Offices, hospitals and factories take power at 10 kV and use it at 400 V. Many have their substation inside the building, where oil is not allowed. They need a three-phase dry-type transformer that stands in a fenced, interlocked room and runs for decades with a yearly clean. Load peaks of several hours come in summer. The supply voltage differs from site to site, so an electrician must be able to adjust the ratio with hand tools while the unit is dead. The unit must warn the site and ask for a trip if it overheats. We expect to make 300 a year.

| Need | Target or limit |
|---|---|
| Rating | 1,000 kVA continuous, 1,200 kVA in peaks |
| Voltages | 10 kV / 400 V, 50 Hz, Dyn11; ratio steps of 0, ±2.5 and ±5% |
| Impedance | 6%, within a tenth |
| Losses | idle 2,000 W at most; load 11,000 W at most, hot, at 1,000 kVA |
| Insulation tests | 75 kV impulse, 35 kV applied |
| Temperature | class H: windings at most 125 K above air of 40 °C |
| Short circuit | 2 s at the 400 V terminals, on a stiff supply |
| Size | 1,850 long, 1,300 deep, 1,550 high at most (mm) |
| Mass | 3,100 kg at most |
| Lifting | four vertical slings, of which two may carry everything |
| Floor | M12 anchors on 820 x 1,100 mm |
| 10 kV cables | M12 lugs |
| 400 V busbars | 80 mm wide, four 13.5 mm holes on a 40 mm square, 20 mm from the end |
| Site earth | M12 stud |
| Auxiliary supply | 220 V from a 6 A breaker |

The designer's answer:

Sizes are in millimetres.

**1. What the ratings ask of copper, air and steel**

In star, each low-voltage (LV) phase gives 231 V and 1,443 A. In delta, each high-voltage (HV) phase takes 10 kV and 33.3 A. At about 6% impedance a short circuit draws 1,443 / 0.061 = 24 kA, with a first peak of 61 kA. An impulse of 75 kV calls for about 120 of air to earthed metal. At an estimated 2,800 kg, two slings put 14 kN on a lug.

**2. Fifteen turns settle the core**

A three-limb core has six steps, 220 wide and 236 deep, with 435 cm² of net steel. Fifteen LV turns give 15.4 V each, so the flux density is 15.4 / (4.44 × 50 × 0.0435) = 1.59 T. With the joints counted once, the steel weighs 4.94 m × 435 cm² × 7.65 = 1,640 kg and should lose about 1,750 W.

- Fourteen turns raise the flux to 1.71 T. Loss grows at least with its square, to 2,010 W, which is over the limit.
- Sixteen turns in the same window need longer and thinner copper. The load loss rises by (16/15)², from 9,900 to 11,260 W, also over.

**3. Foil inside, open discs outside**

The LV winding is foil, 600 x 1.2, at 2.0 A/mm². A strip winding would need some 50 strips in parallel, all transposed. The foil lies in two packs with an air duct between them.

The HV winding has 58 discs of 5.6 x 2.65 strip at 2.25 A/mm². In layers, some 100 turns high, neighbouring wires would differ by 3 kV. Between discs of about 12 turns the difference stays under 400 V, and air reaches both faces of each disc.

At 145 °C, 15.6 m of foil loses 1,160 W and 956 m of strip 1,840 W. Three phases make 9.0 kW; bars and stray loss bring the estimate to 9.9 kW. The 32 between the windings, with their thickness, gives an estimated impedance of 6.1%.

**4. Barriers where air would cost too much**

The HV discs stand 120 from the clamps' flanges. A 5 thick cylinder stands between HV and LV. Neighbouring coils are only 42 apart, with a 3 thick sheet between them. With 120 of plain air instead, the limb pitch would grow by 78, adding 104 kg of core and about 110 W of idle loss. Shields cover the yokes in both windows. The LV bars wear mica-glass tape where they pass over the HV winding, and the delta links wear heat-shrink tape.

**5. Ratio steps at mid-height**

Six studs on a board in front of each coil bring out the taps. One link, held by two nuts, selects 682, 666, 650, 634 or 618 turns. The middle gives 650 / 15 = 43.33. Taps at one end would leave up to eight discs, 82 of height, without current there, and a fault would drive the windings apart. So the taps lie on both sides of a break near the middle.

**6. Lifting and coil pressure bypass the core joints**

Four steel channels clamp the yokes. Flat tie plates, 50 x 8, join lower to upper clamps inside the LV cylinders. Tie rods beyond the end coils would need 120 of air: 2 × (550 + 254 + 120 + 16) = 1,880, over the length limit.

Twelve screws press the coils down, with up to 7 kN each when hot. A tie plate takes 14 kN from two of them, plus at worst a whole lug's 14 kN: 28,000 / ((50 − 22) × 8) = 125 MPa. The lug has 14,000 / ((58 − 24) × 12.7) = 32 MPa beside its eye.

The core is insulated from the tie plates and earthed by a single strap, so that no current loop closes round the flux.

**7. LV bars that repel each other**

Start and phase bars run up the foil 32 apart with opposite currents. The current grows along them, so the thrust is about 2 × 10⁻⁷ × 61,000² / 0.032 × 0.6 / 3 = 4.7 kN. A resin-glass bandage holds the phase bar against the coil. Above it, two cleats with lashings tie the bars together.

**8. Fans for the peaks**

At 1,200 kVA the copper loses 1.44 times as much. To hold the loss with copper alone takes 44% more of the 700 kg, some 308 kg, and a larger core round it; together they use up the mass limit. Six cross-flow fans, on rails across the feet, blow up into the ducts instead. They draw 1.8 A together. A controller with a probe in each coil runs them and gives the alarm and trip contacts.

**Making 300 a year**

- Clamps and feet: channels 180 and 170 wide, 10 thick throughout, which are no stock sizes; welded from plate, drilled and painted. Threads and earthing seats stay bare.
- Lugs, brackets and spacers: laser-cut plate, welded on.
- Core: sheared sheets, stacked with overlapping mitres.
- Windings: wound, then impregnated. Taps and tails are the winding's own wire, so no joint lies in a disc.
- Laminate boards, rings and blocks: sawn or routed from plate.
- Insulators and step blocks: cast epoxy; the numbers carry a mould.
- Bars, pads and links: copper bar, plate and tube.
- Bought: fans, controller, probes, tapes, terminals, glands, conduit fittings and fasteners.

**Assembly**

1. Stack lower yoke and limbs; clamp them between the lower frames; band the limbs; bolt on the feet.
2. Set the lower blocks and shields. Lower the finished coils and wedge them.
3. Add phase barriers, probes, upper shields and upper blocks.
4. Fit the rear upper clamp, lace in the top yoke with its earth strap, fit the front clamp and tighten.
5. Tighten the pressure screws; fit the rear insulators and the neutral, and bolt the coils' bars to them.
6. Braze the terminals and delta links to the tails; fit the front insulators behind the terminals; tape the links; fit the tap boards.
7. Fit rails, fans, riser, wiring and controller; test.

**Check against the brief**

| Target | Verdict |
|---|---|
| 1,000 kVA, 125 K | to be tested; estimated rise 115 K |
| 1,200 kVA | to be tested with fans |
| Voltages and steps | met: ±2.46 and ±4.92%; Dyn11, as each HV coil runs from its own terminal to the next phase's, and its top end has the polarity of the LV phase bar |
| Impedance | to be tested; estimate 6.1% |
| Losses | to be tested; estimates 1,750 and 9,900 W |
| 75 and 35 kV | to be tested |
| Short circuit, 2 s | to be tested; the foil warms by only about 17 K, the HV strip by 21 K |
| Size | met: 1,655 x 1,150 x 1,375, within 1,850 x 1,300 x 1,550 |
| Mass | to be weighed; estimate 2,800 kg |
| Lifting | to be proof-loaded, welds included |
| Floor, cables, busbars, earth | met: holes of 14 on 820 x 1,100, of 13 for the lugs, four of 13.5 on 40 in the 80 bars, 20 from the end; stud M12. The anchors need packers under the feet's webs, which stand 60 above the floor; the buyer must be asked for them |
| Auxiliary supply | met: about 2 A of 6 A |
| Decades, yearly clean | not shown; work out the ageing of insulation and fans, and try the cleaning |

Weak spots, and what they still need:

- Steel dowels and thrust discs in the coil blocks come within about 102 and 109 of the HV discs, with laminate between. That is short of 120: the field there has to be worked out before release, and the impulse test must prove it.
- The phase gap depends on its barrier sheet; the stress in its 39 of air needs the same sum.
- The glass-epoxy laminate is specified as EP GC 308, a 180 °C grade; the parts list still says G10, which does not suit class H, and must be corrected.
- The long delta link needs three stays, and its first mode is still estimated at only 47 Hz. The short links hang free. How far all three move in a fault is still to be calculated.
- Changing taps means isolating and earthing the unit; a 13 spanner then frees the two nuts on each coil.

design.py (build123d, millimetres) builds the pieces and their assembly, and ends with product, the parts list, where each made piece names the folder of its shop programs. Its other words: bodies: what moves as one, the first standing still; joins: how the copies of a body hold; joints: a tree, each at 0 in the pose drawn; after: joints that move first; holds_by: the pair that keeps a setting, or hand, or load; flexible: thin and springy; stops: copies that meet at the end of a range; order: each copy with the way it comes from, and how far; show: about six seconds of the product at work; stands: false if it is held, hung or bolted down; mounted: what a wall, door or bench holds; comes_out: pulls right out; in_place: wound, tied or threaded where it sits; yearly: how many are made in a year; spec: the ratings, loads, sizes and flows of such a product; turn: leaves its place by turning; drives: what moves each axis; tools: tool points with their payload; harnesses: wires and cables with their ends, holds and runs, cut to length. Part 1 of 4:

FILE: design.py
"""Three-phase open-wound dry-type transformer: 1,000 kVA, 10 kV / 400 V, Dyn11, class H, with six cross-flow fans."""
from math import atan2, cos, degrees, hypot, radians, sin, sqrt

from build123d import *


# ---------------------------------------------------------------- sizes
# Rating: 15.4 V a turn drives 1.59 T through 435 cm2 of steel; the copper carries 2.3 A/mm2 (HV) and 2.0 A/mm2 (LV).
# Impedance 6.1%; losses 1.7 kW idle and 9.9 kW under load; the windings rise about 115 K without the fans.
# The coils are wound so that the top disc and the phase bar are of like polarity, which the delta links make Dyn11.
KVA, HV_VOLTS, LV_VOLTS, HZ = 1000, 10000, 400, 50
LV_PHASE_VOLTS = LV_VOLTS / sqrt(3)
HV_PHASE_AMPS, LV_AMPS = (KVA * 1000 / 3 / volts for volts in (HV_VOLTS, LV_PHASE_VOLTS))

# Fasteners: across flats, head height, nut height, washer bore, outside and thickness
METRIC = {4: (7, 2.8, 3.2, 4.3, 9, 0.8), 6: (10, 4, 5.2, 6.4, 12, 1.6), 8: (13, 5.3, 6.8, 8.4, 16, 1.6), 10: (16, 6.4, 8.4, 10.5, 20, 2),
          12: (18, 7.5, 10.8, 13, 24, 2.5), 16: (24, 10, 14.8, 17, 30, 3)}
NUT_H = {d: row[2] for d, row in METRIC.items()}
WASHER_T = {d: row[5] for d, row in METRIC.items()}
CONICAL = {6: (14, 1.5), 8: (18, 2), 10: (23, 2.5), 12: (29, 3)}  # DIN 6796, pressed flat: outside, thickness
SPRING_WASHER = (16.2, 27.4, 3.5)  # DIN 127 B 16, pressed flat: bore, outside, thickness
LARGE_WASHER = {10: (30, 2.5), 12: (37, 3)}  # ISO 7093: outside, thickness
WELD_NUT = (11, 5)  # DIN 929 M6: across flats, height
SERRATED = {4: (8, 0.5), 6: (11, 0.7)}  # DIN 6798 A, pressed flat: outside, thickness
CLINCH_BODY, CLINCH_SHANK = {4: (7.9, 2), 12: (20.6, 8.5)}, {4: (5.4, 0.9), 12: (17, 3)}  # self-clinching nuts: across and high
CLINCH_KNURL = 0.08  # the busbar nut's knurl bites so far into the copper, and is drawn plain
CAP_HEAD, CAP_SOCKET = (10, 6), (5, 3.3)  # ISO 4762 M6: across and high; across flats and deep
PAN_HEAD, PAN_RECESS = (8, 3.1), (4.4, 1, 2)  # ISO 7045 M4: across and high; the cross's span, width and depth
TIP_CHAMFER = 0.6
CLEAR = {4: 4.5, 6: 6.6, 8: 9, 10: 11, 12: 13.5, 16: 18}
TAPPED = {4: 0.7, 6: 1, 8: 1.25, 10: 1.5, 12: 1.75}  # pitch
TAP_DRILL = {4: 3.3, 6: 5, 8: 6.8, 10: 8.5}
DRILL_POINT = 0.3  # of the diameter, at 118 degrees
GLUE_PLAY = 0.1  # on the diameter of a seat that is glued

# Frame
CHANNEL_H, CHANNEL_W, CHANNEL_T = 180, 70, 10
FOOT_X, FOOT_L, FOOT_W = 410, 1150, 170
ANCHOR_D, ANCHOR_Y, WHEEL_HOLE_Y = 14, 550, 520
FOOT_BOLT_X = 45
CLAMP_L, WEB_Y = 1630, 130
WEB_FACE_Y, TIP_Y = WEB_Y + CHANNEL_T, WEB_Y + CHANNEL_W
GAUGE_Y = 170  # line of the holes in the flanges
LOWER_Z, UPPER_Z = CHANNEL_W + CHANNEL_H / 2, 1172
LOWER_TOP, UPPER_UNDER, UPPER_TOP = LOWER_Z + CHANNEL_H / 2, UPPER_Z - CHANNEL_H / 2, UPPER_Z + CHANNEL_H / 2
STUD_X, STUD_DZ, STUD_L = 698, 45, 350  # each is drawn up to 15 kN, about 48 N m
# The studs pull between the core and an end spacer, so that a clamp stays straight within 0.3: each spacer takes 19 kN, each corner of the core 8 and its centre joint 6.
# The core is stacked to the spacers' length, within two sheets over.
SPACER_X, SPACER_H, SPACER_WAIST, SPACER_HORN, SPACER_R = 805, CHANNEL_H - CHANNEL_T, 110, 20, 20
BOND_STRAP_X, BOND_STRAP_W, BOND_STRAP_T = 750, 30, 3
SLEEVE_D, SLEEVE_WALL, SLEEVE_L = 21, 2, 2 * WEB_Y - 5  # keeps a stud off the edges of the core's sheets, and ends short of both clamps
SPARE_HOLE = (390, UPPER_Z + 5)
PLATE_T = 6.35
LUG_X, LUG_W, LUG_H, LUG_T, LUG_R, EYE_D, EYE_H = 455, 58, 66, 12.7, 12, 24, 36
BRACKET_X, BRACKET_W, BRACKET_H, BRACKET_R, BRACKET_HOLE_X, BRACKET_HOLE_H = 275, 112, 36, 3, 35, 23
SEAT_W, SEAT_H, SEAT_R = 60, 58, 20
EARTH_X, EARTH_BOSS_D, EARTH_BOSS_L, EARTH_STUD_L = 775, 36, 15, 35
EARTH_STUD_D, EARTH_CHAMFER, EARTH_RELIEF_D, EARTH_RELIEF_L = 12, 1.2, 9.4, 3

# Core
PITCH = 550
PHASES = (-PITCH, 0, PITCH)
STEPS = ((220, 65), (200, 79), (180, 91), (150, 103), (120, 112), (90, 118))  # sheet width, half stack
CORE_W, CORE_Y = STEPS[0][0], STEPS[-1][1]
BOOK_T, STEP_LAP = 13, 10
STACK_HOLE_D, STACK_HOLE_PITCH = 10, PITCH  # for the pins of the stacking table
CORE_PAD = (160, 2 * CORE_Y, 5)
STEP_BLOCK_L = 80
LOWER_YOKE_Z, UPPER_YOKE_Z = CHANNEL_W + CORE_PAD[2] + CORE_W / 2, 1167
LIMB_L, LIMB_Z = UPPER_YOKE_Z - LOWER_YOKE_Z, (UPPER_YOKE_Z + LOWER_YOKE_Z) / 2
TIE_W, TIE_T, TIE_ENDS = 50, 8, (80, 1217)  # its ends
PIN_Z = (145, UPPER_Z)  # the lower one
TIE_L, TIE_Z, TIE_Y = TIE_ENDS[1] - TIE_ENDS[0], sum(TIE_ENDS) / 2, WEB_Y - TIE_T
PIN_D, PIN_L, PIN_PLAY, PIN_CHAMFER = 20, 22, 0.2, 1  # welded into the clamp's web
PIN_Y = TIE_Y + 0.5  # its inner end
PIN_HOLE_D = 22  # in the tie plate; it takes up the error of the stacked core
PIN_SHIFT = (PIN_HOLE_D - PIN_D + PIN_PLAY) / 2  # coil pressure and lifting both draw the clamps apart, until every pin bears
TIE_SCREW_D, TIE_SCREW_HOLE, TIE_SCREW_Z = 10, 13, [z - 45 for z in PIN_Z]  # screws on bare seats bond the upper frame to the lower through the tie plates
YOKE_BOARD, BOARD_GROOVE_W, BOARD_HOLE_D = (1460, 170, WEB_Y - CORE_Y), TIE_W + 2, SLEEVE_D + 0.3
YOKE_PAD_D, YOKE_PAD_T, YOKE_PAD_X, YOKE_PAD_Z = 45, 10, 75, 10  # 50 Shore A; drawn free, and squeezed to 8 by the clamp
YOKE_PAD_ROOM_D = 60  # round a pad, for it to bulge into
TIE_STRIP = (62, UPPER_Z - LOWER_Z - YOKE_BOARD[1], TIE_Y - CORE_Y)
BAND_W, BAND_T, BAND_PITCH, BANDS = 40, 1, 190, 4
STRAP_X, STRAP_W, STRAP_T, STRAP_R, STRAP_TUCK, STRAP_STEP = YOKE_PAD_X, 30, 0.61, 2, 60, 3  # its end lies under a yoke pad, which nips it with 3 kN

# Low-voltage coil
COIL_Z, COIL_H = 325, 680
COIL_TOP = COIL_Z + COIL_H
LV_TUBE_R, INNER_PACK_R, OUTER_PACK_R, BARRIER_R = (135, 140), (150, 162), (172, 182), (193, 198)
BANDAGE_R = (OUTER_PACK_R[1], OUTER_PACK_R[1] + BAND_T)
FOIL_W, FOIL_T, LV_TURNS = 600, 1.2, 15
COLLAR_H = (COIL_H - FOIL_W) / 2
DUCT = INNER_PACK_R[0] - LV_TUBE_R[1]
DUCT_RADII = [r[1] + DUCT / 2 for r in (LV_TUBE_R, INNER_PACK_R, BANDAGE_R)]
STICKS, STICK_PITCH, STICK_EDGE_R, STICK_WAIST_R = 16, 20, 2, 2.5  # in each duct; between them the foil buckles at 34 MPa, and a fault gives 20
STICK_ANGLES = [(k - (STICKS - 1) / 2) * STICK_PITCH for k in range(STICKS)]  # the lead bars take the place of two sticks at the rear
PACK_BLEND_R = 40  # where the outer pack leaves its flat
WEDGE_D, FLAT_WEDGE = 12, (32, 3)  # dressed to fit and driven in: four rods on the sides of the limb, and a strip over each tie plate
BAND_X = CORE_W / 2 + BAND_T
WEDGE_X = BAND_X + WEDGE_D / 2
WEDGE_Y = sqrt((LV_TUBE_R[0] - WEDGE_D / 2) ** 2 - WEDGE_X ** 2)
BAR_W, BAR_T, BAR_EDGE_R, BAR_R = 80, 10, 2, 20
BEAD_ROOM = 3  # round a bar in the collars
BAR_WRAP_T, BAR_WRAP_TOP = 2.5, 1100  # mica-glass tape for 12 kV, wherever a bar is within 120 of the HV winding
CLEAT_H, LASHING_T = 18, 1.5
FLOAT_HOLE = {10: 15, 12: 17}  # a bar that is fast to its coil may stand 2.5 off its bolts
BAR_HOLES, BAR_EDGE = 40, 20  # bar end 80: four holes of 13.5 on a square of 40, 20 from the end
START_BAR_Y, PHASE_BAR_Y = LV_TUBE_R[1] + BAR_T / 2, OUTER_PACK_R[1] - DUCT + BAR_T / 2
START_BAR_Z, PHASE_BAR_Z, PHASE_BAR_TOP = 1065, 1044, 1375  # both bars cross above the barrier's rim, their wraps 6 apart
LV_POST_D, LV_POST_L, NEUTRAL_STUD_L = 50, 80, 25
NEUTRAL_X, NEUTRAL_Z, NEUTRAL_POST_X = (-600, 810), 1150, PITCH / 2
NEUTRAL_PAD_X = NEUTRAL_X[1] - BAR_EDGE - BAR_HOLES / 2
PACKING_T = LARGE_WASHER[10][1]  # between a bar and its insulator: none, one or two washers, as the bar stands
NEUTRAL_Y, SEAT_Y = WEB_FACE_Y + LV_POST_L + PACKING_T, TIP_Y + PLATE_T

# High-voltage coil
HV_R = (214, 254)
HV_WIRE, HV_TURNS = (5.6, 2.65), (353, 329)  # drawn to a proof stress of 180, as a fault bends it with 100 MPa; lower and upper half
# A tapped disc has eight turns on a filler, and every second one a tap: the link leaves 682, 666, 650, 634 or 618 turns in circuit, 43.3 to 1 in the middle.
DISC_H, DISC_GAP, BREAK_GAP = 6.2, 4, 8  # a disc is the plain room of its round-edged wire
DISC_PITCH = DISC_H + DISC_GAP
DISCS = {1: 28, -1: 30}  # above and below the break
BREAK_Z = 676.5  # balances the ampere-turns against the foil: the axial force of a fault stays under 7 kN on every tap
COMBS, COMB_W, COMB_R = 8, 34, 260
COMB_DEPTH, COMB_FLOOR = COMB_R - BARRIER_R[1], sqrt(HV_R[0] ** 2 - (COMB_W / 2) ** 2) - BARRIER_R[1]
COMB_ANGLES = [(k + 0.5) * 360 / COMBS for k in range(COMBS)]
RING_R, RING_T = 262, 22
RING_PLAY, RING_NOTCH_R = 0.8, 5  # of its tongues on the barrier; in the corners of the air ways between them
COMB_Z, COMB_L = COIL_Z + RING_T, COIL_H - 2 * RING_T
BARRIER_FOOT, BARRIER_TOP = 310, 1032  # the way round either rim to the LV foil is over 120
LOWER_SHIELD, UPPER_SHIELD, SHIELD_R = (300, 270), (250, 240), 10  # the way round them from an end disc to a yoke is over 120
CROSSOVER_L, CROSSOVER_ANGLE, TAPPED_CROSSOVER_ANGLE, TAP_WRAP_ANGLE = 66, 5.5, -37, 9.5
INNER_CROSSOVER_L = 20
WRAP_L, WRAP_T = CROSSOVER_L - 2, 0.75
TAPS, TAPPED_DISCS = 3, 4  # of each half
LOWER_BLOCK_ANGLE, UPPER_BLOCK_ANGLE = 28, 32
BLOCK_W, BLOCK_R, LOWER_BLOCK_R, UPPER_BLOCK_R = 40, 135, 288, 258
PAD, PAD_T, PAD_SEAT, PAD_RADII = (33, 40), 3, 2, (163, 235)  # proud of its block and sunk in it
PAD_R, PAD_TIGHT = 4, 1  # a pad is pushed into its seat and stays there while the block is fitted
LOWER_BLOCK_H, UPPER_BLOCK_H = COIL_Z - PAD_T - LOWER_TOP, 65
BLOCK_TOP = COIL_TOP + PAD_T + UPPER_BLOCK_H
DOWEL_R, PRESS_R = GAUGE_Y / cos(radians(LOWER_BLOCK_ANGLE)), GAUGE_Y / cos(radians(UPPER_BLOCK_ANGLE))
DOWEL_D, DOWEL_L, DOWEL_SEAT = 10, 30, 10
THRUST_D, PRESS_L, LOCKNUT_H = 24, 40, 5
THRUST_SEAT_D, THRUST_Z = THRUST_D + 1, BLOCK_TOP - PAD_SEAT
RIM_GROOVE_W, RIM_GROOVE_R = 16, 195  # a block straddles the barrier's rim
LOWER_GROOVE, UPPER_GROOVE = COIL_Z - BARRIER_FOOT, BARRIER_TOP - COIL_TOP
PRESS_N = 7000  # on a pressure screw when the coil is hot; it is set cold to 4 kN, about 8 N m, and locked
SHEET_W, SHEET_T, SHEET_RELIEF_D = 360, 3, 5
POST_D, POST_L, POST_SLIT, POST_STUD_L, POST_STUD_OUT = 16, 60, 12, 40, 23
POST_SLIT_W, POST_THREAD, POST_DRILL, POST_CHAMFER = SHEET_T + 1, 20, 24, 1
TONGUE_W = 2 * GAUGE_Y - POST_D - 3
SHEET_Z = LOWER_TOP + NUT_H[8] + POST_L - POST_SLIT
SHEET_H = UPPER_UNDER + LOWER_TOP - 2 * SHEET_Z
LOWER_SHIELD_Z = LOWER_YOKE_Z + CORE_W / 2
TONGUE_H = BARRIER_TOP - LOWER_SHIELD_Z - SHEET_T

# High-voltage connections
STANDOFF_Z, STANDOFF_D, STANDOFF_L = 1234, 55, 130
INSULATOR_EDGE_R = 4
GROOVES, GROOVE_R, GROOVE_DEPTH = 3, 6, 5  # of an LV insulator
INSERT_AF, INSERT_L, INSERT_THREAD, INSERT_DRILL = 17, 30, 23, 26  # deep enough for a bar's bolt without a packing washer
INSERT_NECK_D, INSERT_NECK_L = 14, 8
HV_PAD_W, HV_PAD_T, HV_PAD_R, HV_PAD_Z, HV_HOLE_D = 32, 4.76, 3, (1180, 1295), 13  # lug M12
HV_PAD_Y = -(SEAT_Y + STANDOFF_L)
LEAD_D, PALM_TOP, PALM_L, LEAD_FOOT = 16, 1262, 88, 955
TAIL_BORE, TAIL_SOCKET, BRAZE_GAP = 6.5, 25, 0.05  # the ends of the winding are brazed in such sockets
TAIL_D = TAIL_BORE - 2 * BRAZE_GAP  # a tail or tap is the winding's own wire, doubled: its 29.7 mm2 are pressed round in a die of 32.2 for the socket, and drawn so all along
TAIL_LIFT = 0.25  # off the middle of its disc and away from the break, where the tap shelf lies
TAIL_R, TAIL_ROOT_R, TAIL_KNEE_R = 8, HV_R[1] - HV_WIRE[1], HV_R[1] + 10  # its bends; it leaves the outer turn, and first bends
LINE_TAIL_Z = 942
END_TAIL_R, END_KNEE_R, SHORT_TAIL_ANGLE, LONG_TAIL_ANGLE, LONG_TAIL_KNEE_X = 12, 315, 30, -35, -200
FLAT_T, FLAT_W, FLAT_RUN = 0.4, 1.96, 1.2  # a rod's flattened end and its run-out, in diameters
LEAD_Y = HV_PAD_Y - HV_PAD_T - FLAT_T * LEAD_D / 2
LINK_D, LINK_BORE, SADDLE_TIP = 12, 6, 5
LINK_SLEEVE_D, LINK_SLEEVE_LAP = 16, 20  # so covered, a link needs 55 of air to another covered phase and 65 to a winding
LINK_SLEEVE_GRIP = 0.06  # it shrinks tight on the tube, whose corners keep it from sliding
SADDLE_Z, LINK_TOP_Z = 964, 950
LEAD_SLEEVE_T, LEAD_SLEEVE_PLAY, LEAD_SLEEVE_EYE = 0.8, 0.2, 24  # it bows off the flats of pad and palm
JOINT_TOP, TAPE_T, TAPE_SHORT = 973, (LINK_SLEEVE_D - LINK_D) / 2, 15  # a link's tape also covers the lead's foot and its tail, and ends short of the hot disc
LINK_Y, LINK_END_Z = -250, 407  # the two short links drop in front of the phase barriers
LONG_LINK_X, LONG_LINK_Z = (-374, 258), 395
TIE_BAND, TIE_HEAD = (3.6, 1.1), (4.5, 6, 5.5)  # cable tie: width and thickness, and its head
DROP_TIE_Z = 665
# The long link is tied to three stays on the end rings: its first mode is 47 Hz, and a push of 50 N moves it 1.5 and bends its tail with 37 MPa.
LOWER_STAY_X, UPPER_STAY_X = 190, 162  # from the axis of the coil
STAY_W, STAY_T, STAY_TIP, STAY_R, STAY_HEEL, STAY_NOSE, STAY_CRADLE = RING_T, 10, 15.5, 10, 13, 20, 3
STAY_EYE_D, TIE_REACH = 6, 16  # a tie runs through its stay so far from the link's axis
STAY_PIN_D, STAY_PIN_L, STAY_PIN_HOLE, STAY_PIN_RADII = 6.35, RING_T + STAY_T, 6.5, (238, 252)
TAP_BOARD, TAP_BOARD_T, TAP_BOARD_R, TAP_BOARD_Y = (148, 94), 10, 10, -315
TAP_X, TAP_PITCH, TAP_ROW = 5, 42, 21
TAP_COLLAR_L, TAP_STUD_L, TAP_SOCKET, TAP_KNEE_Y = 16, 29, 12, -291
TAP_KEY_W, TAP_KEY_L, TAP_KEY_DEPTH = 13.2, 2 * TAP_PITCH + 8, 3  # a groove in the board's back holds the flats of a row of collars
TAP_STUD_Y = TAP_BOARD_Y - TAP_KEY_DEPTH
TAP_STUD_D, TAP_CHAMFER = 8, 0.8  # its brass nuts are tightened to 4 N m
TAP_SEAT_D, TAP_HOLE_D = 8.2, 8.4  # in the board; in the link, as for a lug M8
TAP_SHELF_W, TAP_GROOVE_W, TAP_GROOVE_DEPTH = 100, BREAK_GAP + 0.6, 4
TAP_LINK_W, TAP_LINK_T = 18, 3.04
TAP_LINK_Y = TAP_BOARD_Y - TAP_BOARD_T - CONICAL[8][1] - NUT_H[8]
TAP_SWING = 2 * degrees(atan2(TAP_PITCH / 2, 2 * TAP_ROW))

# Fans and their conduits; the rear row is like the front one
RAIL, RAIL_T, RAIL_L, RAIL_Y, RAIL_GAUGE = 25, 3, 1504, (490, 325), 14
FAN_XS, FAN_Y, FAN_Z = (-520, 0, 520), 414, 142
FAN_L, FAN_TOP, FAN_SHEET, FAN_FLANGE, FAN_BOLT_X = 410, 217, 1.5, 13, 215
FAN_FRONT, FAN_BACK = FAN_Y - RAIL_Y[0] + RAIL_T + 1, FAN_Y - RAIL_Y[1] - RAIL_T - 1  # from the impeller's axis
FAN_UNDER, FAN_OVER = CHANNEL_W + RAIL_T - FAN_Z, FAN_TOP - FAN_Z
FAN_END = FAN_L / 2 + FAN_SHEET
IMPELLER_D, BLADES, SHAFT_D, MOTOR_D, MOTOR_L = 110, 24, 8, 76, 36
IMPELLER_L, IMPELLER_DISCS, IMPELLER_DISC_T = FAN_L - 10, 4, 2
BLADE, BLADE_R, BLADE_ANGLE = (13, 1), 48, -35
SHAFT_SEAT, SHAFT_PLAY, MOTOR_EDGE_R = 8, 0.05, 8
FAN_FOOT_W, FAN_SLOT, RIVET_NUT_D, RIVET_NUT_L = 18, (10, 7), 7, 6
SCROLL_R, SCROLL_Z, SCROLL_T = -FAN_FRONT - 2, 8, 2
SCROLL_RIB, SCROLL_RIB_Z = (0.8, 1.5), (18, 4, -6)  # where its profiles interlock: proud and high
PORT_D, PORT_WEB = 10, (16, 1.5)  # the port of the lowest end screws
DATA_PLATE, DATA_PLATE_X, DATA_PLATE_Z = (66, 1.6, 38), -22, 40
FAN_TONGUE = ((40, 44), (52, 30), (54, 32), (44, 44), (FAN_BACK - 2, FAN_OVER), (FAN_BACK - 6, FAN_OVER))  # parts intake from outlet: y, z
GUARD_T, SLOT_W, SLOT_PITCH, SLOTS, SLOT_MARGIN = 1, 8, 10, 40, 3  # the intake's slots
SLOT_ROWS, FLOOR_SLOT_L = 2, 38  # on the intake side; underneath, where they end 20 from the blades
VENT, VENT_PITCH, VENTS, VENT_GROUP_PITCH = (48, 144), 50, 4, 206  # they span the whole outlet, from scroll to tongue
LOUVRES, LOUVRE_W, LOUVRE_ANGLE = 12, 15, 50  # they aim the air at the foot of the coil, into its ducts and up its discs
BEARING_CAP_D, BEARING_CAP_L, END_SCREWS = 40, 12, ((-64, -42), (-62, 24), (47, 38))  # the screws that hold the profiles: y, z
FAN_BOX, FAN_BOX_Y, FAN_BOX_Z, FAN_BOX_WALL, FAN_STRIP_L = (22, 64, 24), -14, 54, 1.5, 12
FAN_BOX_X = -FAN_END - FAN_BOX[0] / 2
GLAND_AF, GLAND_CAP_D, GLAND_CHAMFER, GLAND_L, GLAND_BORE = 15, 14, 2, 14, 7.5  # gland M12
REDUCER_BORE, LAST_FANS = 5.2, (3, 4)  # no wires loop on from the last fan of a row
CONDUIT_D, CONDUIT_WALL, CONDUIT_X, CONDUIT_Z, OUTLET_X = 16, 1.2, (-751, 742), 222, 257
CLIP_W, CLIP_T, CLIP_REACH, CLIP_SCREW_D = 9, 1.2, 18, 4
CLIP_X, CLIP_RISE = FAN_L / 2 + 7.5, CONDUIT_D / 2 + CLIP_T
CONDUIT_Y = FAN_Y - FAN_FRONT + CLIP_RISE
ELBOW_D, ELBOW_R, ELBOW_SOCKET, ELBOW_STOP, BEND_ANGLE = 19, 14, 10, 2, 30
OUTLET_D, OUTLET_BORE, OUTLET_HOLE, OUTLET_L = 20, 14.4, 11, 20
OUTLET_TOP, OUTLET_EDGE_R = 3, 2  # its saddle ends below the conduit's axis
CROSS_X, CROSS_L = -825, 460
CROSS_Z = LOWER_TOP + CLIP_T - CLIP_RISE

# Temperature control, on the rear upper clamp
CONTROLLER, CONTROLLER_R, CONTROLLER_THREAD = (160, 100, 72), 3, (8, 15)
CONTROLLER_X = -150  # its plugs and cables leave room for a shackle on the lug
RATING_PLATE, RATING_PLATE_T, RATING_PLATE_R, RATING_PLATE_GAP = (140, 68), 1.21, 4, 4
RISER_D, RISER_WALL, RISER_Z = 20, 1.5, (226, 1180)  # steel tube, earthed through its arms
RISER_X, RISER_Y = -770, 370  # in free air behind the left coil, 166 from its discs
ARM_W, ARM_T, ARM_Y, ARM_BOLT_X = 50, PLATE_T, (150, RISER_Y + 20), 14
ARM_R, ARM_HOLE_D, ARM_BOLT_HOLE = 5, RISER_D + 0.2, 7
ARM_Z = (LOWER_TOP - CHANNEL_T - ARM_T, UPPER_UNDER + CHANNEL_T)
BUSH_L, BUSH_RIM, BUSH_GRIP = 10, 3, 0.08
PROBE_SIDES, PROBE_ANGLE = (1, -1, -1), 135  # in the innermost duct, at the rear and toward a window
PROBE_D, PROBE_L = 6, 50  # short enough to be drawn out under the upper yoke
POCKET_L, PLUG_D, PLUG_L = 125, 6.35, 15  # the probe stands on the plug, with all its length beside the foil
POCKET_BORE = PROBE_D + 0.4
GROMMET_HOLE, GROMMET_BORE, GROMMET_GRIP = 20, 3.8, CHANNEL_T  # it grips a probe's sleeved lead
GROMMET_DX, GROMMET_Z, GROMMET_NOTCH_W = 100, 1106, 30  # in the rear clamp's web, straight over the probe
GROMMET_XS = [x + s * GROMMET_DX for x, s in zip(PHASES, PROBE_SIDES)]
GROMMET_RIM_D, GROMMET_RIM_T, GROMMET_BARB, GROMMET_NOSE = 26, 2, 1, 3
TOP_GROMMET_X, GROMMET_PITCH = CONTROLLER_X + 190, 5
TRUNK_D, TRUNK_Z, TRUNK_GROMMET_X = 8, 1241, CONTROLLER_X - 150  # the fans' wires pass the lug inside the channel
TRUNK_CLIP_X, CABLE_REACH = (-390, -495, -615), 10
FLEX_D, FLEX_REACH, FLEX_CLIP_X = 14, 14, -735  # flexible conduit 10, from its clip to the foot of the riser
SENSOR_D, SENSOR_Z, SENSOR_BEND_R = 3.2, 1195, 20
SENSOR_CLIP_X = (-380, -268, -155, -55, 380, 285, 190, 95)  # their screws are reached above the neutral and beside the phase bars
TERMINALS = {"fans": (24, 22, 6), "supply": (68, 22, 4), "alarm": (68, 50, 5)}  # y, z and poles of the headers on the controller's left end
HEADER_PITCH, HEADER_H = 5.08, 10
DISPLAY, DISPLAY_Z = (100, 2, 28), 52
KEYS, KEY_D, KEY_H, KEY_PITCH, KEY_Z = 4, 10, 1.5, 25, 20
SUPPLY_D, SUPPLY_CLIP_D, SUPPLY_REACH = 6.4, 13, 20  # the clips hold the supply and the alarm cable down on the flange's edge
SUPPLY_CLIP_X, BOND_X = (-375, -520), -340
SOCKET_Y, SOCKET_Z, SOCKET_D, SOCKET_L = (25, 50, 75), 48, 10, 6  # on the controller's right end

# Terminal box for the site's supply, alarm and trip cables
BOX, BOX_T, BOX_R, BOX_LIP = (150, 84, 60), 1.9, 2, 18
BOX_X, BOX_Y = BOX[0] / 2 - CLAMP_L / 2, GAUGE_Y + CABLE_REACH
BOX_BOLT_X, COVER_SCREW_X, COVER_SKIRT = (-48, 38), BOX[0] / 2 - BOX_LIP + 7, BOX[2] - 0.5
COVER_T, COVER_R, COVER_PLAY = 1.21, 1.2, 1.2
BOX_GLAND_D, BOX_GLAND_AF, BOX_GLAND_HOLE, BOX_GLAND_Z = 16, 19, 16.3, 24  # gland M16 x 1.5 in its hole
BOX_GLAND_THREAD, BOX_GLAND_COLLAR, BOX_GLAND_L, BOX_GLAND_PITCH = 8, 3.5, 25, 1.5
BOX_GLAND_CAP_D, BOX_GLAND_CAP_R, BOX_GLAND_Y = 18, 4, 17
BOX_GLANDS = [(end, y) for end in (1, -1) for y in (-BOX_GLAND_Y, BOX_GLAND_Y)]  # end wall and y: two from the controller, two from the site
DIN_RAIL, DIN_TROUGH, DIN_SHEET = (35, 76, 7.5), 27, 1  # DIN rail 35 x 7.5
DIN_STUD_Y, DIN_STUD_L = 32.5, 8
CIRCUITS = {  # the cable, and each core's net, pole at the controller, colour and amps
    "supply": ("3x1 silicone mains cable", (("L", 2, "brown", 2), ("N", 3, "blue", 2), ("PE", 4, "green-yellow", 0))),
    "alarm": ("4x0.75 silicone control cable", (("ALARM 1", 1, "black", 0.5), ("ALARM 2", 2, "grey", 0.5), ("TRIP 1", 4, "red", 0.5), ("TRIP 2", 5, "white", 0.5))),
}
WAYS = [net for _, cores in CIRCUITS.values() for net, *_ in cores]
WAY, WAY_SHOULDER, WAY_ENTRY, WAY_ENTRY_Z, END_STOP = (42, 6.2, 36), 8, 4, 14.5, (42, 5, 26)  # screw terminal 4 mm2, above the rail
WAY_FOOT, WAY_HOOK = 4, 2  # DIN foot
CONTACT, CONTACT_BORE, CONTACT_GRIP, CONTACT_SLOT = (39, 4.8, 9), 3, 14, 0.8  # the terminal's brass body, and the bore for a ferrule

BASE = (Align.CENTER, Align.CENTER, Align.MIN)
HANG = (Align.CENTER, Align.CENTER, Align.MAX)
UP, DOWN, FRONT, REAR, LEFT, RIGHT = (0, 0, 1), (0, 0, -1), (0, -1, 0), (0, 1, 0), (-1, 0, 0), (1, 0, 0)
SIDES = (-1, 1)


# ---------------------------------------------------------------- helpers
def polar(r, angle):
    """A point round a limb; angles run from the front toward +x."""
    return r * sin(radians(angle)), -r * cos(radians(angle))


def corners(angle):
    return (-angle, angle, 180 - angle, 180 + angle)


def facing(at, way):
    """The place at a point whose z points that way."""
    return Location(Plane(origin=at, x_dir=REAR if way[0] else RIGHT, z_dir=way))


def upright(y):
    """The x-z plane at y; its normal points to the front."""
    return Plane.XZ.offset(-y)


def disc_z(half, k):
    """Middle of the k-th disc from the break, in the upper (1) or lower (-1) half."""
    return BREAK_Z + half * (BREAK_GAP / 2 + DISC_H / 2 + k * DISC_PITCH)


def wraps(half):
    """Angle, height and rise of each taped length of wire: the outer crossovers, those of the tapped discs in the next bay, and the turn that leads to the last tap."""
    return [*((TAPPED_CROSSOVER_ANGLE if k < TAPPED_DISCS else CROSSOVER_ANGLE, disc_z(half, k + 0.5), DISC_PITCH) for k in range(1, DISCS[half] - 1, 2)),
            (half * TAP_WRAP_ANGLE, disc_z(half, TAPPED_DISCS), 0)]


def wrap_place(angle, z, rise):
    return Rot(0, 0, angle) * Pos(0, WRAP_T + HV_WIRE[1] / 2 - HV_R[1], z) * Rot(0, -degrees(atan2(rise, CROSSOVER_L)), 0)


def tap_root(half, n):
    """Where the n-th tap leaves the outer turn of its disc: x, z"""
    return -half * TAP_PITCH / 4, disc_z(half, 2 * n) + half * TAIL_LIFT


def tap_stud(half, n):
    return tap_root(half, n)[0] + TAP_X + (n - 1) * TAP_PITCH, BREAK_Z + half * TAP_ROW


def tap_loop(half, n):
    """A tap's way, cranked from its disc to the socket of its stud"""
    (root_x, root_z), (x, z) = tap_root(half, n), tap_stud(half, n)
    return [(root_x, -TAIL_ROOT_R, root_z), (root_x, -TAIL_KNEE_R, root_z), (x, TAP_KNEE_Y, z), (x, TAP_STUD_Y + TAP_COLLAR_L - TAP_SOCKET, z)]


def tube(radii, length):
    with BuildPart() as part:
        Cylinder(radii[1], length, align=BASE)
        Hole(radii[0])
    return part.part


def peg(d, length):
    with BuildPart() as part:
        Cylinder(d / 2, length, align=BASE)
    return part.part


def slab(length, width, thick):
    with BuildPart() as part:
        Box(length, width, thick, align=BASE)
    return part.part


def tapped_hole(d, thread, depth):
    """The room of a blind metric thread from z = 0 upward, with its core hole and the drill's point."""
    core = TAP_DRILL[d] / 2
    with BuildPart() as part:
        with BuildSketch(Plane.XZ):
            Polygon((0, 0), (d / 2, 0), (d / 2, thread), (core, thread), (core, depth), (0, depth + DRILL_POINT * TAP_DRILL[d]), align=None)
        revolve(axis=Axis.Z)
    return part.part


def bent_rod(points, d, radius, bore=0):
    """Rod or tube through the corner points, bent at one radius."""
    with BuildPart() as part:
        with BuildLine() as path:
            FilletPolyline(*points, radius=radius)
        with BuildSketch(Plane(origin=points[0], z_dir=Vector(points[1]) - Vector(points[0]))):
            Circle(d / 2)
            if bore:
                Circle(bore / 2, mode=Mode.SUBTRACT)
        sweep(path=path.wire())
    return part.part


def flat_end(tip, toward, across, d, length):
    """A rod's flattened end with its run-out, and the point where the rod is round again."""
    plane = Plane(origin=tip, x_dir=across, z_dir=Vector(toward) - Vector(tip))
    with BuildPart() as part:
        with BuildSketch(plane):
            Rectangle(FLAT_W * d, FLAT_T * d)
        extrude(amount=length)
        with BuildSketch(plane.offset(length)):
            Rectangle(FLAT_W * d, FLAT_T * d)
        with BuildSketch(plane.offset(length + FLAT_RUN * d)):
            Circle(d / 2)
        loft()
    return part.part, plane.offset(length + FLAT_RUN * d).origin


# ---------------------------------------------------------------- frame
FOOT_HOLES = [(x, s * y, d) for s in SIDES for x, y, d in (
    (0, ANCHOR_Y, ANCHOR_D),  # M12 floor anchors
    *((t * FOOT_BOLT_X, WHEEL_HOLE_Y, ANCHOR_D) for t in SIDES),
    *((t * FOOT_BOLT_X, GAUGE_Y, CLEAR[16]) for t in SIDES),
    *((0, y, CLEAR[6]) for y in (RAIL_Y[0] - RAIL_GAUGE, RAIL_Y[1] + RAIL_GAUGE)))]


def channel_section(height):
    """Channel with the back of its web on the y axis and its flanges toward -x."""
    with BuildSketch() as section:
        Rectangle(CHANNEL_W, height, align=(Align.MAX, Align.CENTER))
        with Locations((-CHANNEL_T, 0)):
            Rectangle(CHANNEL_W, height - 2 * CHANNEL_T, align=(Align.MAX, Align.CENTER), mode=Mode.SUBTRACT)
    return section.sketch


def make_foot():
    with BuildPart() as part:
        with BuildSketch(Plane((0, 0, CHANNEL_W), x_dir=UP, z_dir=REAR)):
            add(channel_section(FOOT_W))
        extrude(amount=FOOT_L / 2, both=True)
        for x, y, d in FOOT_HOLES:
            with Locations((x, y)):
                Hole(d / 2)
    return part.part


def clamp(web, top, bottom):
    """A yoke clamp about the yoke's middle, flanges to the front. Holes: (x, z, d) in the web, (x, d) in the flanges."""
    with BuildPart() as part:
        with BuildSketch(Plane((0, -WEB_Y, 0), x_dir=REAR, z_dir=RIGHT)):
            add(channel_section(CHANNEL_H))
        extrude(amount=CLAMP_L / 2, both=True)
        with BuildSketch(upright(-WEB_Y)):
            for x, z, d in web:
                with Locations((x, z)):
                    Circle(d / 2)
        extrude(amount=CHANNEL_T, mode=Mode.SUBTRACT)
        for z, holes in ((0, top), (-CHANNEL_H / 2, bottom)):
            if holes:
                with BuildSketch(Plane.XY.offset(z)):
                    for x, d in holes:
                        with Locations((x, -GAUGE_Y)):
                            Circle(d / 2)
                extrude(amount=CHANNEL_H / 2, mode=Mode.SUBTRACT)
    return part.part


# The clamps' holes; those of 4, 6, 8 and 10 are tapped. A rear clamp is drawn like a front one and turned round when it is fitted.
POST_HOLES = [(s * PITCH / 2, 8) for s in SIDES]
PRESS_HOLES = [(x + s * polar(PRESS_R, UPPER_BLOCK_ANGLE)[0], 10) for x in PHASES for s in SIDES]
DOWEL_HOLES = [(x + s * polar(DOWEL_R, LOWER_BLOCK_ANGLE)[0], DOWEL_D + 0.2) for x in PHASES for s in SIDES]
STUD_HOLES = [(s * STUD_X, t * STUD_DZ, CLEAR[16]) for s in SIDES for t in SIDES]
LOWER_PIN_HOLES, UPPER_PIN_HOLES = ([(x, z - middle, PIN_D) for x in PHASES] for z, middle in zip(PIN_Z, (LOWER_Z, UPPER_Z)))
LOWER_SCREW_HOLES, UPPER_SCREW_HOLES = ([(x, z - middle, TIE_SCREW_HOLE) for x in PHASES] for z, middle in zip(TIE_SCREW_Z, (LOWER_Z, UPPER_Z)))
RISER_HOLES = [(s * ARM_BOLT_X - RISER_X, 6) for s in SIDES]
CLAMP_HOLES = {
    "Lower clamp": {"web": [*STUD_HOLES, *LOWER_PIN_HOLES, *LOWER_SCREW_HOLES],
                    "top": [*POST_HOLES, *DOWEL_HOLES, *RISER_HOLES, *((s * (CROSS_X + CLIP_REACH), 4) for s in SIDES)],
                    "bottom": [(s * FOOT_X + t * FOOT_BOLT_X, CLEAR[16]) for s in SIDES for t in SIDES]},
    "Front clamp": {"web": [*STUD_HOLES, *UPPER_PIN_HOLES, (SPARE_HOLE[0], SPARE_HOLE[1] - UPPER_Z, CLEAR[8])], "top": [(BOND_STRAP_X, 8)], "bottom": [*POST_HOLES, *PRESS_HOLES]},
    "Rear clamp": {"web": [*STUD_HOLES, *UPPER_PIN_HOLES, *UPPER_SCREW_HOLES, *((s * NEUTRAL_POST_X, NEUTRAL_Z - UPPER_Z, 10) for s in SIDES),
                           *((-x, SENSOR_Z + CABLE_REACH - UPPER_Z, 4) for x in SENSOR_CLIP_X), *((-x, TRUNK_Z - CABLE_REACH - UPPER_Z, 4) for x in TRUNK_CLIP_X),
                           (-FLEX_CLIP_X, TRUNK_Z - FLEX_REACH - UPPER_Z, 4), *((-x, GROMMET_Z - UPPER_Z, GROMMET_HOLE) for x in GROMMET_XS)],
                   "top": [(-STRAP_X, 8), (-TOP_GROMMET_X, GROMMET_HOLE), (-TRUNK_GROMMET_X, GROMMET_HOLE), (-BOND_X, 6), *((-BOX_X - x, 6) for x in BOX_BOLT_X),
                           *((-x, 4) for x in SUPPLY_CLIP_X), (-BOND_STRAP_X, 8)],
                   "bottom": [*POST_HOLES, *PRESS_HOLES, *RISER_HOLES]},
}


def make_lower_clamp():
    return clamp(**CLAMP_HOLES["Lower clamp"])


def make_front_clamp():
    return clamp(**CLAMP_HOLES["Front clamp"])


def make_rear_clamp():
    return clamp(**CLAMP_HOLES["Rear clamp"])


def make_end_spacer():
    """Welded to a rear clamp's web; the front clamp bears on it from flange to flange, and its waist keeps 155 from the HV winding"""
    with BuildPart() as part:
        with BuildSketch() as outline:
            Rectangle(2 * WEB_Y, SPACER_H)
            with Locations(*(Rot(0, 0, turn) * Pos(0, -SPACER_H / 2) for turn in (0, 180))):
                Trapezoid(2 * (WEB_Y - SPACER_HORN), (SPACER_H - SPACER_WAIST) / 2, 45, align=(Align.CENTER, Align.MIN), mode=Mode.SUBTRACT)
            fillet([corner for corner in outline.vertices() if round(2 * abs(corner.Y)) == SPACER_WAIST], SPACER_R)
        extrude(amount=PLATE_T)
    return part.part


def make_bonding_strap():
    """Earths the front upper clamp to the rear one, on bare seats on their top flanges"""
    with BuildPart() as part:
        Box(BOND_STRAP_W, 2 * GAUGE_Y + BOND_STRAP_W, BOND_STRAP_T, align=BASE)
        with GridLocations(0, 2 * GAUGE_Y, 1, 2):
            Hole(CLEAR[8] / 2)
    return part.part


def standing_plate(width, height, thick, radius, holes, d):
    with BuildPart() as part:
        with BuildSketch(Plane.XZ) as outline:
            Rectangle(width, height, align=(Align.CENTER, Align.MIN))
            fillet(outline.vertices().group_by(Axis.Y)[-1], radius)
            with Locations(*holes):
                Circle(d / 2, mode=Mode.SUBTRACT)
        extrude(amount=thick)
    return part.part


def make_lifting_lug():
    return standing_plate(LUG_W, LUG_H, LUG_T, LUG_R, [(0, EYE_H)], EYE_D)


def make_top_bracket():
    return standing_plate(BRACKET_W, BRACKET_H, PLATE_T, BRACKET_R, [(s * BRACKET_HOLE_X, BRACKET_HOLE_H) for s in SIDES], CLEAR[8])


def make_insulator_plate():
    with BuildPart() as part:
        with BuildSketch(Plane.XZ) as outline:
            Rectangle(SEAT_W, SEAT_H, align=(Align.CENTER, Align.MAX))
            fillet(outline.vertices().group_by(Axis.Y)[0], SEAT_R)
            with Locations((0, STANDOFF_Z - UPPER_TOP)):
                Circle(CLEAR[10] / 2, mode=Mode.SUBTRACT)
        extrude(amount=PLATE_T)
    return part.part


def make_earth_boss():
    """Stud M12 for the site's earth lug"""
    with BuildPart() as part:
        Cylinder(EARTH_BOSS_D / 2, EARTH_BOSS_L, align=BASE)
        Cylinder(EARTH_STUD_D / 2, EARTH_BOSS_L + EARTH_STUD_L, align=BASE)
        chamfer(part.edges().sort_by(Axis.Z)[-1], EARTH_CHAMFER)
        with Locations((0, 0, EARTH_BOSS_L)):
            add(tube((EARTH_RELIEF_D / 2, EARTH_STUD_D), EARTH_RELIEF_L), mode=Mode.SUBTRACT)
    return part.part


# ---------------------------------------------------------------- core
BOOKS = [*((CORE_W, depth) for depth in range(BOOK_T, STEPS[0][1], BOOK_T)), *STEPS]  # from the middle of the stack outward


def stacked(outline, axis, length):
    """Books of sheets along y, their tips cropped; outline gives a sheet's corners from its half width and the shift of its mitres."""
    turn = 90 * (axis == Axis.Z)
    with BuildPart() as part:
        for k, ((width, depth), start) in enumerate(zip(BOOKS, (0, *(depth for _, depth in BOOKS)))):
            with BuildSketch(upright(-start)):
                Polygon(*outline(width / 2, (-1) ** k * STEP_LAP / 2), align=None)
                Rectangle(length + width, width, rotation=turn, mode=Mode.INTERSECT)
                with PolarLocations(STACK_HOLE_PITCH / 2, 2, turn):
                    Circle(STACK_HOLE_D / 2, mode=Mode.SUBTRACT)
            extrude(amount=depth - start)
        mirror(about=Plane.XZ)
    return part.part


def make_outer_limb():
    """The right one; the left is turned round."""
    end = LIMB_L / 2
    return stacked(lambda h, s: [(-h, s + h - end), (h, s - h - end), (h, end + h - s), (-h, end - h - s)], Axis.Z, LIMB_L)


def make_centre_limb():
    end = LIMB_L / 2
    return stacked(lambda h, s: [(s, -end), (h, h - s - end), (h, end - h - s), (-s, end), (-h, end - h + s), (-h, h + s - end)], Axis.Z, LIMB_L)


def make_lower_yoke():
    return stacked(lambda h, s: [(-PITCH - h - s, -h), (PITCH + h + s, -h), (PITCH - h + s, h), (s + h, h), (s, 0), (s - h, h), (h - s - PITCH, h)], Axis.X, 2 * PITCH)


def make_step_block():
    """Carries the narrower packets of the lower yoke on the core pad. On the upper yoke's corners it backs the clamp's top edge, which the coil pressure tips inward"""
    stair = [(-y, (CORE_W - width) / 2) for (_, inner), (width, outer) in zip(STEPS, STEPS[1:]) for y in (inner, outer)]
    with BuildPart() as part:
        with BuildSketch(Plane.YZ):
            Polygon((-STEPS[0][1], 0), *stair, (-CORE_Y, 0), align=None)
        extrude(amount=STEP_BLOCK_L / 2, both=True)
    return part.part


def make_stud_sleeve():
    return tube((SLEEVE_D / 2 - SLEEVE_WALL, SLEEVE_D / 2), SLEEVE_L)


STRAP_Y = STEPS[STRAP_STEP][1]
STRAP_Z = UPPER_YOKE_Z + STEPS[STRAP_STEP + 1][0] / 2 - STRAP_TUCK


def make_upper_yoke():
    with BuildPart() as part:
        add(make_lower_yoke(), rotation=(0, 180, 0))
        with Locations((STRAP_X, STRAP_Y, STRAP_Z - UPPER_YOKE_Z)):  # the earth strap is laid between two packets as they are stacked
            Box(STRAP_W, STRAP_T, STRAP_TUCK, align=(Align.CENTER, Align.MIN, Align.MIN), mode=Mode.SUBTRACT)
    return part.part


def make_earth_strap():
    with BuildPart() as part:
        with BuildSketch(Plane.YZ) as section:
            with Locations((STRAP_Y, UPPER_TOP + STRAP_T)):
                Rectangle(GAUGE_Y + STRAP_W / 2 - STRAP_Y, STRAP_T, align=(Align.MIN, Align.MAX))
                Rectangle(STRAP_T, UPPER_TOP + STRAP_T - STRAP_Z, align=(Align.MIN, Align.MAX))
            fillet(section.vertices().sort_by_distance((STRAP_Y + STRAP_T, UPPER_TOP, 0))[0], STRAP_R)
            fillet(section.vertices().sort_by_distance((STRAP_Y, UPPER_TOP + STRAP_T, 0))[0], STRAP_R + STRAP_T)
        extrude(amount=STRAP_W / 2, both=True)
        with Locations((0, GAUGE_Y, UPPER_TOP)):
            Hole(CLEAR[8] / 2)
    return part.part


def make_tie_plate():
    with BuildPart() as part:
        Box(TIE_W, TIE_L, TIE_T, align=BASE)
        with Locations(*((0, z - s * PIN_SHIFT - TIE_Z) for s, z in zip(SIDES, PIN_Z))):
            Hole(PIN_HOLE_D / 2)
        with Locations(*((0, z - TIE_Z) for z in TIE_SCREW_Z)):
            Hole(TIE_SCREW_D / 2)
    return part.part


def make_tie_pin():
    with BuildPart() as part:
        Cylinder((PIN_D - PIN_PLAY) / 2, PIN_L, align=BASE)
        chamfer(part.edges().filter_by(GeomType.CIRCLE), PIN_CHAMFER)
    return part.part


def make_tie_strip():
    """Keeps the tie plate off the limb, from yoke board to yoke board."""
    return slab(*TIE_STRIP)


def make_yoke_board():
    """Hangs on the studs' sleeves between yoke and clamp: grooved for the tie plates, recessed for two pads over the centre joint, and notched for the probes' leads"""
    with BuildPart() as part:
        Box(*YOKE_BOARD, align=BASE)
        with Locations(*((x, 0, TIE_Y - CORE_Y) for x in PHASES)):
            Box(BOARD_GROOVE_W, YOKE_BOARD[1], TIE_T, align=BASE, mode=Mode.SUBTRACT)
        with GridLocations(2 * STUD_X, 2 * STUD_DZ, 2, 2):
            Hole(BOARD_HOLE_D / 2)
        with Locations(*((s * YOKE_PAD_X, YOKE_PAD_Z, YOKE_BOARD[2]) for s in SIDES)):
            CounterBoreHole((YOKE_PAD_D - PAD_TIGHT) / 2, YOKE_PAD_ROOM_D / 2, TIE_T - PAD_SEAT, TIE_T)
        with BuildSketch():
            with Locations(*((x + s * GROMMET_DX, -YOKE_BOARD[1] / 2) for s, xs in ((1, PHASES[:2]), (-1, PHASES[1:])) for x in xs)):
                SlotCenterToCenter(YOKE_BOARD[1] - 2 * (UPPER_Z - GROMMET_Z), GROMMET_NOTCH_W, rotation=90)
        extrude(amount=YOKE_BOARD[2], mode=Mode.SUBTRACT)
    return part.part


def make_yoke_pad():
    return peg(YOKE_PAD_D, YOKE_PAD_T)


def make_core_pad():
    return slab(*CORE_PAD)


def make_limb_band():
    """Glass tape drawn over the corners of the packets and the tie plates"""
    quarter = [*((width / 2, depth) for width, depth in STEPS[:-1]), (TIE_W / 2, WEB_Y)]
    half = quarter + [(-x, y) for x, y in reversed(quarter)]
    with BuildPart() as part:
        with BuildSketch():
            hull = Polygon(*half, *((-x, -y) for x, y in half), align=None)
            offset(amount=BAND_T, kind=Kind.INTERSECTION)
            add(hull, mode=Mode.SUBTRACT)
        extrude(amount=BAND_W / 2, both=True)
    return part.part


# ---------------------------------------------------------------- low-voltage coil
def make_lv_cylinder():
    return tube(LV_TUBE_R, COIL_H)

def inner_turn(radius, eye=INNER_PACK_R[0]):
    """Round, and drawn flat over a lead bar at the rear."""
    corner = BAR_W / 2 * radius / eye
    right, left = (polar(radius, 180 + s * 2 * degrees(atan2(corner, radius))) for s in SIDES)
    with BuildSketch() as turn:
        with BuildLine():
            FilletPolyline(right, (corner, radius), (-corner, radius), left, radius=BAR_EDGE_R + radius - eye)
            ThreePointArc(left, (0, -radius), right)
        make_face()
    return turn.sketch


def outer_turn(radius):
    """Round on the sticks; at the rear it comes down on the inner pack, and its flat takes the phase bar."""
    with BuildSketch() as turn:
        Circle(radius)
        split(bisect_by=upright(radius - DUCT))
        fillet(turn.vertices().group_by(Axis.Y)[-1], PACK_BLEND_R + radius - OUTER_PACK_R[0])
    return turn.sketch


def pack(turn, radii):
    with BuildSketch() as section:
        add(turn(radii[1]))
        add(turn(radii[0]), mode=Mode.SUBTRACT)
    return section.sketch


def make_lv_winding():
    """Eight and seven turns of foil; the air duct between them closes at the lead bars, where the foil runs from pack to pack."""
    with BuildPart() as part:
        extrude(pack(inner_turn, INNER_PACK_R), FOIL_W, UP)
        extrude(pack(outer_turn, OUTER_PACK_R), FOIL_W, UP)
    return part.part


def make_lv_bandage():
    """Resin-glass tape over the last turn and the phase bar, which a fault throws outward with 5 kN."""
    with BuildPart() as part:
        extrude(pack(lambda radius: inner_turn(radius, BANDAGE_R[0]), BANDAGE_R), FOIL_W, UP)
    return part.part


def collar(section, bar_y):
    """Edge strip that fills a pack's end, with a way for the bar and its weld or wrap."""
    with BuildPart() as part:
        extrude(section, COLLAR_H, UP)
        with Locations((0, bar_y)):
            Box(BAR_W + 2 * BEAD_ROOM, BAR_T + 2 * BEAD_ROOM, COLLAR_H, align=BASE, mode=Mode.SUBTRACT)
    return part.part


def make_inner_collar():
    return collar(pack(inner_turn, INNER_PACK_R), START_BAR_Y)


def make_outer_collar():
    return collar(pack(outer_turn, OUTER_PACK_R), PHASE_BAR_Y)


def make_duct_stick():
    with BuildPart() as part:
        with BuildSketch():
            RectangleRounded(DUCT, DUCT, STICK_EDGE_R)
            with GridLocations(DUCT, 0, 2, 1):
                Circle(STICK_WAIST_R, mode=Mode.SUBTRACT)
        extrude(amount=COIL_H)
    return part.part


def make_coil_wedge():
    return peg(WEDGE_D, COIL_H)


def make_flat_wedge():
    return slab(*FLAT_WEDGE, COIL_H)


def make_probe_pocket():
    return tube((POCKET_BORE / 2, DUCT / 2), POCKET_L)


def make_pocket_plug():
    return peg(PLUG_D, PLUG_L)


def bar_way(crank, foot, top):
    y_coil, z_cross, y_out = crank
    return [(0, y_coil, foot), (0, y_coil, z_cross), (0, y_out, z_cross), (0, y_out, top)]


def lead_bar(crank, top, hole, support=None):
    """Runs up the whole foil, out under the rear clamp and up to a bar end 80."""
    way = bar_way(crank, COIL_Z + COLLAR_H, top)
    with BuildPart() as part:
        with BuildLine() as path:
            FilletPolyline(*way, radius=BAR_R)
        with BuildSketch(Plane(way[0])):
            RectangleRounded(BAR_W, BAR_T, BAR_EDGE_R)
        sweep(path=path.wire())
        with BuildSketch(upright(crank[2])):
            with Locations((0, top - BAR_EDGE - BAR_HOLES / 2)), GridLocations(BAR_HOLES, BAR_HOLES, 2, 2):
                Circle(hole / 2)
            if support:
                with Locations((0, support)):
                    Circle(FLOAT_HOLE[10] / 2)
        extrude(amount=BAR_T, both=True, mode=Mode.SUBTRACT)
    return part.part


PHASE_FACE_Y = SEAT_Y + STANDOFF_L + PACKING_T  # leaves 83 over the heads of the star point's bolts for a socket and torque wrench
START_CRANK, PHASE_CRANK = (START_BAR_Y, START_BAR_Z, NEUTRAL_Y + 1.5 * BAR_T), (PHASE_BAR_Y, PHASE_BAR_Z, PHASE_FACE_Y + BAR_T / 2)
START_BAR = (START_CRANK, NEUTRAL_Z + BAR_W / 2, FLOAT_HOLE[12])
PHASE_BAR = (PHASE_CRANK, PHASE_BAR_TOP, CLEAR[12], STANDOFF_Z)
WRAPPED_W, WRAPPED_T, WRAPPED_R = BAR_W + 2 * BAR_WRAP_T, BAR_T + 2 * BAR_WRAP_T, BAR_EDGE_R + BAR_WRAP_T
BAR_SPACING, CROSSING_SPACING = PHASE_BAR_Y - START_BAR_Y, START_BAR_Z - PHASE_BAR_Z  # of the upright legs, and of the level ones
CLEAT, CROSSING_CLEAT = ((BAR_W - 2 * BAR_EDGE_R, spacing - WRAPPED_T, CLEAT_H) for spacing in (BAR_SPACING, CROSSING_SPACING))


def make_start_bar():
    return lead_bar(*START_BAR)


def make_phase_bar():
    return lead_bar(*PHASE_BAR)


def bar_wrap(crank, foot):
    way = bar_way(crank, foot, BAR_WRAP_TOP)
    with BuildPart() as part:
        with BuildLine() as path:
            FilletPolyline(*way, radius=BAR_R)
        with BuildSketch(Plane(way[0])):
            RectangleRounded(WRAPPED_W, WRAPPED_T, WRAPPED_R)
            RectangleRounded(BAR_W, BAR_T, BAR_EDGE_R, mode=Mode.SUBTRACT)
        sweep(path=path.wire())
    return part.part


def make_start_bar_wrap():
    return bar_wrap(START_CRANK, COIL_TOP)


def make_phase_bar_wrap():
    """It begins 20 above the foil, clear of the weld."""
    return bar_wrap(PHASE_CRANK, COIL_TOP - COLLAR_H / 2)


def make_bar_cleat():
    return slab(*CLEAT)


def make_crossing_cleat():
    return slab(*CROSSING_CLEAT)


def lashing(spacing):
    """Resin-glass tape that binds both lead bars to a cleat between them."""
    with BuildPart() as part:
        with BuildSketch():
            both = RectangleRounded(WRAPPED_W, spacing + WRAPPED_T, WRAPPED_R)
            offset(amount=LASHING_T)
            add(both, mode=Mode.SUBTRACT)
        extrude(amount=CLEAT_H)
    return part.part


def make_bar_lashing():
    return lashing(BAR_SPACING)


def make_crossing_lashing():
    return lashing(CROSSING_SPACING)


def make_neutral_bar():
    with BuildPart() as part:
        with BuildSketch(Plane.YZ.offset(NEUTRAL_X[0])):
            RectangleRounded(BAR_W, BAR_T, BAR_EDGE_R, align=(Align.CENTER, Align.MIN))
        extrude(amount=NEUTRAL_X[1] - NEUTRAL_X[0])
        for pads, d in ((PHASES, CLINCH_SHANK[12][0]), ([NEUTRAL_PAD_X], CLEAR[12])):
            with Locations(*((x, 0) for x in pads)), GridLocations(BAR_HOLES, BAR_HOLES, 2, 2):
                Hole(d / 2)
        with GridLocations(2 * NEUTRAL_POST_X, 0, 2, 1):
            Hole(FLOAT_HOLE[10] / 2)
    return part.part


# ---------------------------------------------------------------- high-voltage coil
def make_barrier_cylinder():
    return tube(BARRIER_R, BARRIER_TOP - BARRIER_FOOT)
